We need a gearless slewing ring on two rows of balls for builders of welding positioners, index tables and small jibs. It joins a fixed base to a turning table, with hoses through the middle, and it has to turn any number of times either way, slowly. Peaks while standing are 250 kN straight down, or 90 kN down with 14 kN m of tilt and 40 kN sideways. Up-and-down play can be 0.15 mm at most, and a fitter should be able to turn the bare ring with 25 N m or less.

The base has a 170 mm spigot and eighteen M14 bolts on a 202 mm circle. The table has a 330 mm centring rim, 10 mm deep, and eighteen M14 bolts on 298 mm. Bolts are class 8.8. Both host flanges are flat, machined and stiff, and cut back so the other ring's bolt heads stay free, but each may overhang the other ring by 10 mm and mustn't rub on it. Nothing may stand out past 330 mm. Keep it under 70 mm high and 25 kg so one person can handle it. Customers grease it through M10x1 fittings, by gun or fixed line. Expect grinding dust and -20 to 60 C, so the seals will wear. People must be able to change them without taking the balls out.

We'll build about 1,000 a year, in batches. It's a middle-priced product: it should be sound, but nobody pays for aerospace. We're a turning and grinding shop for large bearing rings. Our track grinder only does full circles, and we work one piece at a time, so keep hand fitting short.

**Design reasoning**

**What the loads ask of the balls**

The 170 and 330 mm centring faces and the two bolt circles fix the room: 80 mm of radius for two rings and the balls. A 250 mm ball circle lies midway between the bolt circles. The worst case is 90 kN down with 14 kN m and 40 kN sideways; I take the 14 kN m as the whole tilt at the balls, with the side load's share in it. The 250 kN straight push comes second. The rating I aim for lies a little above these peaks, at 300 kN straight down, or 100 kN down with 16 kN m of tilt; it is still to be proven.

**Decisions**

1. **Both rows carry every load.** Each track is a pointed arch, so a ball can touch each ring 45 degrees above and 45 degrees below its equator. The alternative is one slanted contact per row, with the rows facing opposite ways. Then only one row carries 250 kN: 250,000 / (52 x 0.707) = 6.8 kN a ball. With both rows it is 3.4 kN. Contact stress follows the cube root of load, so the simpler track would run about 26% higher.

2. **12 mm balls, 52 a row, rows 20 mm apart.** This leaves a 7.9 mm rib between the tracks. With 2 mm of hard skin on each side, nearly 4 mm of tough core remains. A 16 mm ball at the same spacing would leave a rib of about 4 mm, hard right through and brittle. In the worst case, tilt gives 4 x 14,000,000 / (250 x 104 x 0.707) = 3.0 kN a ball, the downward load 1.2 kN and the side load 1.1 kN, so about 5.4 kN together. I estimate a contact stress near 3,400 MPa, against the usual static limit of 4,200 MPa.

3. **Track arcs of 6.35 mm, 0.53 of the ball.** Their centres lie 0.24 mm off both ways. That sets the 45 degree contact and leaves 0.06 mm of axial play. A small furrow at the point of each arch holds grease and lets the grinding wheel run out.

4. **One-piece rings, filled through plugged holes.** A split ring is easier to fill. But each arch wraps its balls from above and below, so one ring would have to part at the middle of both rows. That makes three pieces, whose faces set the play and which only the customer's bolts hold shut. Instead, two 14 mm radial holes in the inner ring, one above the other, open into its bore. A spacer passes through crosswise, since its diagonal is under 13.6 mm.

5. **One taper pin locks both plugs.** An 8 x 45 mm pin runs down through the ring and both plugs. A taper brings each plug back to the same place after filling, so tracks finished with the plugs in keep no step. The hole runs right through, so a drift can knock the pin out from below. An O-ring on each plug keeps grease out of the bore.

6. **Soft gaps, hollowed out.** A hardening coil that travels round a track must stop short of its start, which leaves 24 mm soft. In the inner ring both gaps lie at the plugs. In the outer ring each row's gap lies at a different grease port. Each gap gets a hollow 0.3 mm deep and 36 mm long, so balls cross it unloaded. Our grinder only does full circles, so each hollow is part of one, and the ring is clamped off centre to meet the wheel only there. The inner ring's gaps sit 160 - 124.7 = 35.3 mm further out from the spindle's axis, on a 160 mm radius; the outer ring's gap sits 125.3 - 100 = 25.3 mm nearer to it, on a 100 mm radius. That costs three extra clampings, one for the inner ring and two for the outer, but no handwork on the tracks' hollows.

7. **A spacer between neighbouring balls.** Without spacers about 65 balls fit a row, but touching balls rub against each other with opposed surfaces. I accept fewer balls for free turning. Each row keeps about 4.9 mm of slack, which the last ball needs to pass between two cups.

8. **The rings stand 10 mm out of step.** Rings set level would let an overhanging flange rub on its neighbour. Both rings are 52 mm high, so the total is 62 mm. The step also houses a lip seal at each end. Weight passes through the flanks with more steel behind them. The 4.9 mm lands at the inner ring's top and the outer ring's underside see only lift, the lifted side of a tilt, and their share of side load.

9. **Push-in lip seals.** Each has a barbed foot in a 3 x 5 mm groove and a lip pressed 0.6 mm onto the other ring's face. Old grease lifts the lip and leaves; dust can't push it open. The upper lip reaches in to radius 116 mm, which clears 24 mm washers on the inner bolts. The lower one clears 28 mm washers.

10. **Sunk grease ports.** Two ports lie opposite each other, midway between bolts. Each has a recess 21 mm across and 13 mm deep. The nipple stands 10.5 mm above its floor, so its tip stays 2.5 mm inside the 330 mm face, and a 15 mm coupler has 3 mm all round to tilt off. A 3 mm drilling leads to the gap between the rows and feeds both.

**Making it**

- **Rings:** 42CrMo4 rolled forgings, quenched and tempered, then turned. Both tracks of a ring are cut in one chucking. Bolt holes are 16 mm, drilled through and chamfered at both faces. Only the tracks are induction hardened, then ground.
- **Plugs:** turned from 42CrMo4 bar. Taper and track are finished in their own ring.
- **Spacers:** 104,000 a year justify an injection mould. PA6, drafted 2 degrees both ways from the waist.
- **Seals:** NBR, pressed as endless rings, so there is no joint to leak.
- **Bought:** 104 balls, taper pin, two O-rings 11 x 1.5, two M10x1 nipples, lithium EP2 grease.

**Assembly**

1. Wash the rings and choose the ball gauge for the play.
2. Stand the inner ring on the bench and lower the outer ring round it onto blocks, tracks level.
3. Feed balls and spacers in turn through the lower hole. Bunch the row for the last ball.
4. Push in the lower plug with its O-ring, notch up.
5. Fill and plug the upper row, then drive the pin from the top.
6. Press in the lower seal, then the upper.
7. Fit the nipples, grease while turning, and check torque and play.

**Check against the brief**

- Bolt circles, 170 mm bore, 330 mm outside: met in nominal size. The centring fits still need tolerances on the drawing.
- Table rim 10 mm deep: met; the port recess starts 20 mm below the top face.
- Height under 70 mm: met, 62 mm.
- Mass under 25 kg: met, about 22 kg.
- 250 kN down: met by calculation, 3.4 kN a ball on average and slightly more with some balls resting in the hollows. That gives about 3,400 x (3.4 / 5.4)^(1/3) = 2,900 MPa, against 4,200 MPa. To be proof tested.
- 90 kN with 14 kN m and 40 kN sideways: not shown yet. When this load passes over a soft gap, the balls beside it carry more; I estimate up to 3,800 MPa there, less than a tenth under 4,200 MPa. How the load spreads beside a gap and between the rows must be worked out before release, then proof tested.
- M14 bolts: met. Tilt pulls 4 x 14,000,000 / (18 x 202) = 15 kN on an inner bolt. Tightening to 135 N m clamps about 135 / (0.2 x 0.014) = 48 kN. Friction of about 0.1 x 18 x 48 = 86 kN holds the 40 kN side load.
- Play of 0.15 mm at most: met as drawn, 0.06 mm; measured on every ring.
- Turning torque of 25 N m or less: to be tested. I expect 5 to 20 N m, mostly from the seals.
- Endless turning either way: met, there is no stop.
- Overhanging flanges: met, 10 mm of step.
- M10x1 fittings, nothing past 330 mm: met with the nipples. Not met with a fixed line: it stands out past 330 mm, and it turns with the table. The buyer must allow that, or the recess must grow into a slot, open below, for an elbow and its pipe.
- Dust, and -20 to 60 C: materials suit; sealing to be tested.
- Seals changed with the balls in place: met with the ring off the machine. On a mounted ring the host must leave room to reach them, and the new seal must be cut, fed round and glued.
- Short hand fitting: not shown. Each ring takes 208 balls and spacers by hand; a trial batch must be timed.
- Middle price: not costed; needed before release.

**Trade-offs and open points**

- Only 2.5 mm of steel lies between a plug hole and the nearest bolt holes. Its strength under bolt clamping and ball load is still to be calculated.
- The fitter must set the pin, and the line of the ports, 90 degrees from each ring's main load. That works only where the load stays put on that ring; in a full turn, the other ring's soft gaps still pass under it, and the tilt sum still to be done must show that the balls beside them bear it.
- A 28 mm washer on an inner bolt can pinch the upper lip, so the fitting instructions must call for 24 mm ones.
- Ring, plugs and pin are a matched set, and opening the tracks is bench work.

design.py (build123d, millimetres) builds the pieces and their assembly, and ends with product, the parts list, where each made piece names the folder of its shop programs. Its other words: bodies: what moves as one, the first standing still; joins: how the copies of a body hold; joints: a tree, each at 0 in the pose drawn; couples: gears, screws, belts and cables; order: each copy with the way it comes from, and how far; show: about six seconds of the product at work; stands: false if it is held, hung or bolted down; mounted: what a wall, door or bench holds; part_of: the larger machine; carries: the load of its use; yearly: how many are made in a year; spec: the ratings, loads, sizes and flows of such a product; fills: oil, gas, sand, potting or vacuum in a vessel, not drawn.

FILE: design.py
"""Gearless double row ball slewing ring, eight-point contact, 330 x 170 x 62."""
from math import copysign, cos, radians, sin

from build123d import *


# Rings
OUTSIDE_D, BORE_D = 330, 170
RING_H, STEP = 52, 10                    # the outer ring stands STEP higher than the inner
PITCH_R, GAP = 125, 1                    # ball circle and gap between the rings
INNER_R, OUTER_R = PITCH_R - GAP / 2, PITCH_R + GAP / 2      # the facing walls
MIDDLE = (RING_H + STEP) / 2
EDGE, BREAK = 1.5, 0.5                   # chamfers: free edges, and edges under a seal
BOLTS, BOLT_D, BOLT_CHAMFER = 18, 16, 1  # flanges for M14 bolts
OUTER_PCD, INNER_PCD = 298, 202
HALF_PITCH = 180 / BOLTS                 # ports and plugs lie midway between bolt holes
OUTER_POSE, INNER_POSE = -35, 202.5      # of the first port, and of the plugs

# Tracks, balls and spacers
ROW_PITCH = 20
ROWS = {"lower": MIDDLE - ROW_PITCH / 2, "upper": MIDDLE + ROW_PITCH / 2}
BALL_D, BALLS = 12, 52
BALL_PITCH = 360 / BALLS
TRACK_R, ARCH = 6.35, 0.24               # arc centres lie ARCH off both ways: 45 degree contact, 0.06 axial play
FURROW_R, FURROW_AT = 1.5, 5.1           # grease furrow at the point of the arch
SPACER_D, SPACER_L, SPACER_DRAFT = 11.6, 7, 2    # it nearly fills the track, which keeps it square
SLACK, CUP_R = 4, 6.2                    # round a row; the dimples add 0.9, which just lets the last ball in
WEB = 2 * PITCH_R * sin(radians(BALL_PITCH / 2)) - BALL_D - SLACK / BALLS
DIMPLE_D, DIMPLE = 3, 0.4                # grease pocket in each cup

# Hardened skin and its soft gaps
OUTSIDE, INSIDE = 1, -1                  # on which side of the balls a ring lies
CASE, SOFT_GAP = 2, 24
# The gaps lie at the plugs and the ports, which the fitter sets 90 degrees from the main load
SOFT_AT = {INSIDE: {"lower": 0, "upper": 0}, OUTSIDE: {"lower": 0, "upper": 180}}
RELIEF = 0.3                             # each gap is ground hollow, so that balls cross it unloaded
RELIEF_R = {INSIDE: 160, OUTSIDE: 100}   # the hollow's arc: 36 long, it runs out into the hard track at 2 degrees

# Loading plugs, one above the other, measured from the ball's centre
PLUG_HOLE, PLUG_PLAY, PLUG_LEAD = 14, 0.03, 0.6
PLUG_TIP, PLUG_END = 0.8, 39.5
CORD, SEAT_D, SEAT_W, SEAT_AT = 1.5, 11.6, 2.2, 34           # O-ring 11 x 1.5 and its groove
PULLER, PULLER_CORE, PULLER_DEPTH, PULLER_DRILL = 5, 4.2, 5.5, 7     # M5
NOTCH_W, NOTCH_L, NOTCH_FLOOR = 3, 2.5, 3.5      # shows the way up, and takes the key that turns the plug

# One taper pin ISO 2339, from the top through both plugs; its hole is cut with the plugs in
PIN_D, TAPER = 8, 1 / 50
PIN_AT, PIN_MOUTH, PIN_HEAD = 99, 10, RING_H - 0.5
PIN_L, PIN_GRIP = 45, 0.01               # interference when driven home

GROOVE_AT, GROOVE_W, GROOVE_DEPTH = 4.5, 3, 5    # from the face that the lip rubs on
FOOT_W, FOOT_L = 1.6, 5.2                # the foot's round nose bears on the groove's floor
BARBS, BARB_W, BARB_LAND, BARB_L = (0.6, 2.8), 3.9, 0.3, 1.3     # both lie inside the groove, squeezed between its walls
LIP_R, LIP_PRESS = 14, 0.6
UPPER_REACH = 9.5                        # the inner ring's bolts take washers ISO 7092, 24 across, which clear this lip
LOWER_REACH = 8                          # clears washers ISO 7089, 28 across, under the outer ring

# Grease ports, M10x1 for nipples DIN 71412 A
PORTS = 2                                # the second one lies opposite
RECESS_D, RECESS_CHAMFER, RECESS_DEPTH = 21, 0.5, 13     # the nipple is just sunk, and a coupler can be tilted off
NIPPLE_D, NIPPLE_PITCH, NIPPLE_L = 10, 1, 5.5
NIPPLE_AF, NIPPLE_HEX, NIPPLE_HEAD = 11, 3, 7.5
PORT_THREAD, PORT_DRILL, PASSAGE_D = 8, 11, 3


def arches():
    """The pointed arches round one ball."""
    with BuildSketch() as section:
        Circle(BALL_D)
        for centre in GridLocations(2 * ARCH, 2 * ARCH, 2, 2).local_locations:
            with Locations(centre):
                Circle(TRACK_R, mode=Mode.INTERSECT)
    return section.sketch


def track_section():
    """The arches, with a furrow in each ring."""
    with BuildSketch() as section:
        add(arches())
        with GridLocations(2 * FURROW_AT, 0, 2, 1):
            Circle(FURROW_R)
    return section.sketch


def relief_centre(side):
    """How far the relief's axis lies from the bearing's, toward the soft gap."""
    return PITCH_R + side * RELIEF - RELIEF_R[side]


def relief(side):
    """The hollow over a soft gap that lies on +x."""
    with BuildPart() as hollow:
        with BuildSketch(Plane.XZ), Locations((RELIEF_R[side], 0)):
            add(arches())
        revolve(axis=Axis.Z, revolution_arc=30)
    return Pos(relief_centre(side), 0, 0) * Rot(0, 0, -15) * hollow.part


def ring_body(side, free_r, pcd, base, groove_z):
    """A ring from z = 0, with its tracks, seal groove and bolt holes; base is its height in the bearing."""
    wall_r = PITCH_R + side * GAP / 2
    with BuildPart() as ring:
        with BuildSketch(Plane.XZ) as section:
            with Locations(((free_r + wall_r) / 2, RING_H / 2)):
                Rectangle(abs(free_r - wall_r), RING_H)
            covered = section.vertices().sort_by_distance((wall_r, RING_H - groove_z))[0]
            chamfer([corner for corner in section.vertices() if corner != covered], EDGE)
            chamfer(section.vertices().sort_by_distance(covered)[0], BREAK)
            with Locations(*[(PITCH_R, z - base) for z in ROWS.values()]):
                add(track_section(), mode=Mode.SUBTRACT)
            with Locations((wall_r, groove_z)):
                Rectangle(2 * GROOVE_DEPTH, GROOVE_W, mode=Mode.SUBTRACT)
        revolve(axis=Axis.Z)
        with Locations(*[Location((0, 0, z - base), SOFT_AT[side][row]) for row, z in ROWS.items()]):
            add(relief(side), mode=Mode.SUBTRACT)
        for face in (Plane.XY.offset(RING_H), -Plane.XY):
            with Locations(face), PolarLocations(pcd / 2, BOLTS, HALF_PITCH):
                CounterSinkHole(BOLT_D / 2, BOLT_D / 2 + BOLT_CHAMFER, RING_H, 90)
    return ring.part


def radial(angle, r, z):
    """A plane at radius r whose normal points away from the axis."""
    out = Vector(cos(radians(angle)), sin(radians(angle)))
    return Plane(out * r + Vector(0, 0, z), x_dir=(0, 0, 1), z_dir=out)


def pin_hole_r(z):
    """Radius of the taper hole at a height in the inner ring."""
    return (PIN_D - PIN_GRIP + (z - PIN_HEAD + PIN_L) * TAPER) / 2


def taper_hole():
    """One cone through ring and plugs, open below for a drift."""
    with BuildPart() as hole, Locations((PIN_AT, 0, RING_H / 2)):
        Cone(pin_hole_r(0), pin_hole_r(RING_H), RING_H)
    return hole.part


def make_outer_ring():
    with BuildPart() as ring:
        add(ring_body(OUTSIDE, OUTSIDE_D / 2, OUTER_PCD, STEP, RING_H - STEP + GROOVE_AT))
        for k in range(PORTS):
            mouth = radial(k * 360 / PORTS, OUTSIDE_D / 2, MIDDLE - STEP)
            with Locations(mouth):
                CounterSinkHole(RECESS_D / 2, RECESS_D / 2 + RECESS_CHAMFER, RECESS_DEPTH, 90)
                Hole(NIPPLE_D / 2, RECESS_DEPTH + PORT_THREAD)
                Hole((NIPPLE_D - NIPPLE_PITCH) / 2, RECESS_DEPTH + PORT_DRILL)
                Hole(PASSAGE_D / 2, OUTSIDE_D / 2 - INNER_R)
    return ring.part


def make_inner_ring():
    with BuildPart() as ring:
        add(ring_body(INSIDE, BORE_D / 2, INNER_PCD, 0, STEP - GROOVE_AT))
        with Locations(*[-radial(0, BORE_D / 2, z) for z in ROWS.values()]):
            CounterSinkHole(PLUG_HOLE / 2, PLUG_HOLE / 2 + PLUG_LEAD, PITCH_R - BORE_D / 2, 90)
        with Locations((PIN_AT, 0, RING_H)):
            CounterSinkHole(pin_hole_r(0), PIN_MOUTH / 2, PIN_MOUTH / 2, 90)
        add(taper_hole(), mode=Mode.SUBTRACT)
    return ring.part


def make_plug(row):
    """Lies along -x from the ball's centre; its track and taper hole run on from the ring's."""
    with BuildPart() as plug:
        with BuildSketch(Plane.YZ.offset(-PLUG_END)):
            Circle((PLUG_HOLE - PLUG_PLAY) / 2)
        extrude(amount=PLUG_END - PLUG_TIP)
        chamfer(plug.edges().filter_by(GeomType.CIRCLE), BREAK)
        with BuildSketch(Plane.YZ.offset(-SEAT_AT)):
            Circle(PLUG_HOLE)
            Circle(SEAT_D / 2, mode=Mode.SUBTRACT)
        extrude(amount=SEAT_W / 2, both=True, mode=Mode.SUBTRACT)
        with Locations((-PITCH_R, 0, 0)):
            add(relief(INSIDE), mode=Mode.SUBTRACT)
            Torus(PITCH_R - FURROW_AT, FURROW_R, rotation=(0, 0, 180), mode=Mode.SUBTRACT)
        with Locations((-PITCH_R, 0, -ROWS[row])):
            add(taper_hole(), mode=Mode.SUBTRACT)
        with Locations(-Plane.YZ.offset(-PLUG_END)):
            Hole(PULLER / 2, PULLER_DEPTH)
            Hole(PULLER_CORE / 2, PULLER_DRILL)
        with BuildSketch(Plane.XY.offset(NOTCH_FLOOR)), Locations((-PLUG_END, 0)):
            SlotOverall(2 * NOTCH_L, NOTCH_W)
        extrude(amount=PLUG_HOLE / 2, mode=Mode.SUBTRACT)
    return plug.part


def make_lower_plug():
    return make_plug("lower")


def make_upper_plug():
    return make_plug("upper")


def make_spacer():
    with BuildPart() as spacer:
        with BuildSketch():
            Circle(SPACER_D / 2)
        extrude(amount=SPACER_L / 2, taper=SPACER_DRAFT)
        with Locations((0, 0, WEB / 2 + CUP_R)):
            Sphere(CUP_R, mode=Mode.SUBTRACT)
        with Locations((0, 0, WEB / 2)):
            Cone(DIMPLE_D / 2 - DIMPLE, DIMPLE_D / 2 + DIMPLE, 2 * DIMPLE, mode=Mode.SUBTRACT)
        mirror(about=Plane.XY)
    return spacer.part


def seal_section(reach):
    """x runs from the groove's mouth toward the lip, y up from the face that the lip rubs on."""
    foot = [(0, GROOVE_W)]               # depths in the groove, and widths there
    for at in BARBS:
        foot += [(at, foot[-1][1]), (at, BARB_W), (at + BARB_LAND, BARB_W), (at + BARB_L, FOOT_W)]
    foot += [(FOOT_L - FOOT_W / 2, FOOT_W)]
    top, under = ([(-depth, GROOVE_AT + side * w / 2) for depth, w in foot] for side in (1, -1))
    heel, edge = (reach, LIP_PRESS), (reach - 1, -LIP_PRESS)
    with BuildSketch() as section:
        with BuildLine():
            Polyline(*top)
            ThreePointArc(top[-1], (-FOOT_L, GROOVE_AT), under[-1])
            Polyline(*under)
            RadiusArc(under[0], edge, LIP_R)
            Line(edge, heel)
            RadiusArc(heel, top[0], -LIP_R)
        make_face()
    return section.sketch


UPPER_SEAL = Plane((OUTER_R, 0, 0), x_dir=(-1, 0, 0), z_dir=(0, 1, 0))       # lip inward and down
LOWER_SEAL = Plane((INNER_R, 0, 0), x_dir=(1, 0, 0), z_dir=(0, 1, 0))        # lip outward and up


def make_seal(plane, reach):
    with BuildPart() as seal:
        with BuildSketch(plane):
            add(seal_section(reach))
        revolve(axis=Axis.Z)
    return seal.part


def make_upper_seal():
    return make_seal(UPPER_SEAL, UPPER_REACH)


def make_lower_seal():
    return make_seal(LOWER_SEAL, LOWER_REACH)


def make_ball():
    with BuildPart() as ball:
        Sphere(BALL_D / 2)
    return ball.part


def make_o_ring():
    with BuildPart() as ring:
        Torus((PLUG_HOLE - CORD) / 2, CORD / 2)
    return ring.part


def make_taper_pin():
    """The thick end lies on z = 0."""
    with BuildPart() as pin:
        Cone(PIN_D / 2, (PIN_D + PIN_L * TAPER) / 2, PIN_L, align=(Align.CENTER, Align.CENTER, Align.MAX))
        chamfer(pin.edges().filter_by(GeomType.CIRCLE), BREAK)
    return pin.part


def make_grease_nipple():
    """The hexagon's underside lies on z = 0."""
    down = (Align.CENTER, Align.CENTER, Align.MAX)
    with BuildPart() as nipple:
        Cylinder(NIPPLE_D / 2, NIPPLE_L, align=down)
        chamfer(nipple.edges().group_by(Axis.Z)[0], 0.6)
        with BuildSketch():
            RegularPolygon(NIPPLE_AF / 2, 6, major_radius=False, rotation=30)
        extrude(amount=NIPPLE_HEX)
        with BuildSketch(Plane.XZ), Locations((0, NIPPLE_HEX)):
            Polygon((0, 0), (3, 0), (2.45, 1.4), (2.45, 2.8), (3.25, 3.8), (3.25, 4.9), (1.6, NIPPLE_HEAD), (0, NIPPLE_HEAD), align=None)
        revolve(axis=Axis.Z)
        with Locations((0, 0, NIPPLE_HEX + NIPPLE_HEAD)):
            Cylinder(1, 1, mode=Mode.SUBTRACT)
            Sphere(0.9, align=down)      # check ball
        with Locations((0, 0, NIPPLE_HEX)):
            Cylinder(1.25, NIPPLE_L + NIPPLE_HEX, align=down, mode=Mode.SUBTRACT)
    return nipple.part


# Places in the bearing
INNER, OUTER = Rot(0, 0, INNER_POSE), Pos(0, 0, STEP) * Rot(0, 0, OUTER_POSE)
PLUG_AT = {row: INNER * Pos(PITCH_R, 0, z) for row, z in ROWS.items()}
PORT_ANGLES = [OUTER_POSE + k * 360 / PORTS for k in range(PORTS)]


def in_track(row, seat, r=PITCH_R):
    """Seat 0 lies at the row's loading hole; z points along the track."""
    return Rot(0, 0, INNER_POSE + seat * BALL_PITCH) * Pos(r, 0, ROWS[row]) * Rot(90, 0, 0)


SPACER_AT = PITCH_R * cos(radians(BALL_PITCH / 2))

if __name__ == "__main__":
    ball, spacer, o_ring, nipple = make_ball(), make_spacer(), make_o_ring(), make_grease_nipple()
    assembly = Compound(children=[
        INNER * make_inner_ring(),  # Inner ring-1
        OUTER * make_outer_ring(),  # Outer ring-1
        *[in_track(row, k) * ball for row in ROWS for k in range(BALLS)],  # Ball
        *[in_track(row, k + 0.5, SPACER_AT) * spacer for row in ROWS for k in range(BALLS)],  # Spacer
        PLUG_AT["lower"] * make_lower_plug(),  # Lower plug-1
        PLUG_AT["upper"] * make_upper_plug(),  # Upper plug-1
        *[PLUG_AT[row] * Pos(-SEAT_AT, 0, 0) * Rot(0, 90, 0) * o_ring for row in ROWS],  # O-ring
        INNER * Pos(PIN_AT, 0, PIN_HEAD) * make_taper_pin(),  # Taper pin-1
        Pos(0, 0, STEP) * make_lower_seal(),  # Lower seal-1
        Pos(0, 0, RING_H) * make_upper_seal(),  # Upper seal-1
        *[Location(radial(angle, OUTSIDE_D / 2 - RECESS_DEPTH, MIDDLE)) * nipple for angle in PORT_ANGLES],  # Grease nipple
    ])

BUNCH = 0.16                             # of a ball pitch: the spacers beside the last ball give way, and the row closes up behind them
CONTACT_R = BALL_D / 2 * cos(radians(45))        # the balls roll on this radius
ORBIT = (PITCH_R + CONTACT_R) / (2 * PITCH_R)
SPIN = ORBIT * (PITCH_R - CONTACT_R) / CONTACT_R
SEATS = dict(enumerate([(row, k) for row in ROWS for k in range(BALLS)], 1))
AXIS = {"at": [0, 0, 0], "axis": [0, 0, 1]}
ROLLING = {"friction": True, "planet": True}


def outward(angle):
    return [cos(radians(angle)), sin(radians(angle)), 0]


def rolls_on(row, seat):
    """A ball that lies in the outer ring's relief rolls on the inner ring alone."""
    off = INNER_POSE + seat * BALL_PITCH - OUTER_POSE - SOFT_AT[OUTSIDE][row]
    return "Inner ring-1" if abs((off + 180) % 360 - 180) < BALL_PITCH else "Outer ring-1"


def fill(n, row):
    """Steps that feed a row through its loading hole, far seats first, then plug it."""
    way = {"from": outward(INNER_POSE + 180), "travel": 60}
    seats = {f"{name}-{n * BALLS + k + 1}": (k + half + BALLS / 2) % BALLS - BALLS / 2
             for name, half in (("Ball", 0), ("Spacer", 0.5)) for k in range(BALLS)}
    *train, last = sorted(seats, key=lambda copy: -abs(seats[copy]))
    bunched = {copy: list(in_track(row, seats[copy] + copysign(BUNCH, seats[copy])).position - in_track(row, seats[copy]).position)
               for copy in train[-2:]}
    return [*[{"put": [copy], **way, "turn": {**AXIS, "angle": -seats[copy] * BALL_PITCH}} for copy in train],
            {"put": [last], **way, "aside": bunched},
            {"group": f"{row} plug", "steps": [{"put": [f"{row.title()} plug-1"]}, {"put": [f"O-ring-{n + 1}"], **way}]},
            {"put": [f"@{row} plug"], **way}]


product = {
    "name": "Double row ball slewing ring 330 x 170 x 62",
    "yearly": 1000,
    "pieces": {
        "Inner ring": {"folder": "inner_ring", "material": "alloy steel 42CrMo4", "finish": "bright steel"},
        "Outer ring": {"folder": "outer_ring", "material": "alloy steel 42CrMo4", "finish": "bright steel"},
        "Lower plug": {"folder": "lower_plug", "material": "alloy steel 42CrMo4", "finish": "bright steel"},
        "Upper plug": {"folder": "upper_plug", "material": "alloy steel 42CrMo4", "finish": "bright steel"},
        "Spacer": {"folder": "spacer", "material": "PA6", "finish": "white plastic"},
        "Upper seal": {"folder": "upper_seal", "material": "rubber NBR", "finish": "black rubber"},
        "Lower seal": {"folder": "lower_seal", "material": "rubber NBR", "finish": "black rubber"},
        "Ball": {"bought": f"BALL {BALL_D}"},
        "O-ring": {"bought": "ORING 11x1.5"},
        "Taper pin": {"bought": f"taper pin ISO 2339 {PIN_D} x {PIN_L}", "material": "steel C45", "finish": "bright steel", "grams": 20},
        "Grease nipple": {"bought": "grease nipple M10x1, DIN 71412 A, straight", "material": "zinc steel", "finish": "brass", "grams": 6.1,
                          "threads": [{"male": True, "d": NIPPLE_D, "pitch": NIPPLE_PITCH, "from": [0, 0, -NIPPLE_L], "to": [0, 0, 0]}]},
    },
    "bodies": {"base": ["Inner ring-1"],
               "turning ring": ["Outer ring-1", "Upper seal-1", "Grease nipple-1", "Grease nipple-2"],
               "spacer train": [f"Spacer-{n}" for n in SEATS],       # the spacers are loose, and each row travels by itself
               **{f"ball {n}": [f"Ball-{n}"] for n in SEATS}},
    "joins": [["Taper pin-1", "Inner ring-1", "press"], ["Taper pin-1", "Lower plug-1", "press"], ["Taper pin-1", "Upper plug-1", "press"],
              ["Lower seal-1", "Inner ring-1", "press"], ["Upper seal-1", "Outer ring-1", "press"]],
    "joints": [{"name": "slew", "type": "hinge", "on": "base", "moves": "turning ring", **AXIS},
               {"name": "orbit", "type": "hinge", "on": "base", "moves": "spacer train", **AXIS},
               # A ball turns freely in its cups, about an axis that leans with the load
               *[{"name": f"roll {n}", "type": "hinge", "on": "spacer train", "moves": f"ball {n}", **AXIS, "at": list(in_track(*seat).position)}
                 for n, seat in SEATS.items()]],
    "couples": [{"follows": "orbit", "drive": "slew", "ratio": ORBIT, "between": [f"Ball-{BALLS // 2}", "Inner ring-1"], **ROLLING},
                *[{"follows": f"roll {n}", "drive": "slew", "ratio": SPIN, "between": [f"Ball-{n}", rolls_on(*seat)], **ROLLING}
                  for n, seat in SEATS.items()]],
    "order": [{"put": ["Inner ring-1"]},
              {"put": ["Outer ring-1"], "from": [0, 0, 1], "travel": 60},       # it lies on blocks until the balls carry it
              *fill(0, "lower"), *fill(1, "upper"),
              {"put": ["Taper pin-1"], "from": [0, 0, 1], "travel": 60},
              {"put": ["Lower seal-1"], "from": [0, 0, -1], "travel": 20},
              {"put": ["Upper seal-1"], "from": [0, 0, 1], "travel": 20},
              *[{"put": [f"Grease nipple-{k + 1}"], "from": outward(angle), "travel": 40} for k, angle in enumerate(PORT_ANGLES)]],
    "show": [{"move": {"slew": 360}, "seconds": 4, "steady": True}, {"move": {"slew": 270}, "seconds": 2}],
    "stands": False, "mounted": ["Inner ring-1"], "part_of": "positioner or turntable",
    "fills": [{"in": "Outer ring-1", "of": "lithium grease EP2", "litres": 0.03}],      # 60% of the room between both rings
    "carries": [{"on": ["Outer ring-1"], "newtons": 300000}],      # static axial rating
    "spec": {"size": [OUTSIDE_D, OUTSIDE_D, RING_H + STEP], "grams": 22000,
             "mates": [["Outer ring-1", f"PCD {OUTER_PCD}"], ["Inner ring-1", f"PCD {INNER_PCD}"],
                       ["Outer ring-1", "M10x1"]],      # for a grease line in place of a nipple
             "loads": [{"on": "Outer ring-1", "newtons": 100000, "way": [0, 0, -1], "at": [160, 0, RING_H + STEP]},      # with the rated tilt of 16 kN m
                       {"on": "Outer ring-1", "newtons": 50000, "way": [1, 0, 0], "at": [0, 0, RING_H + STEP]}],
             "flows": [{"of": "lithium grease EP2", "bar": 2, "bore": GAP, "in": list(radial(angle, OUTSIDE_D / 2 - RECESS_DEPTH - PORT_THREAD, MIDDLE).origin),
                        "out": list(radial(angle + 90, PITCH_R + FURROW_AT + FURROW_R - 0.3, z).origin)} for angle, z in zip(PORT_ANGLES, ROWS.values())]},
}
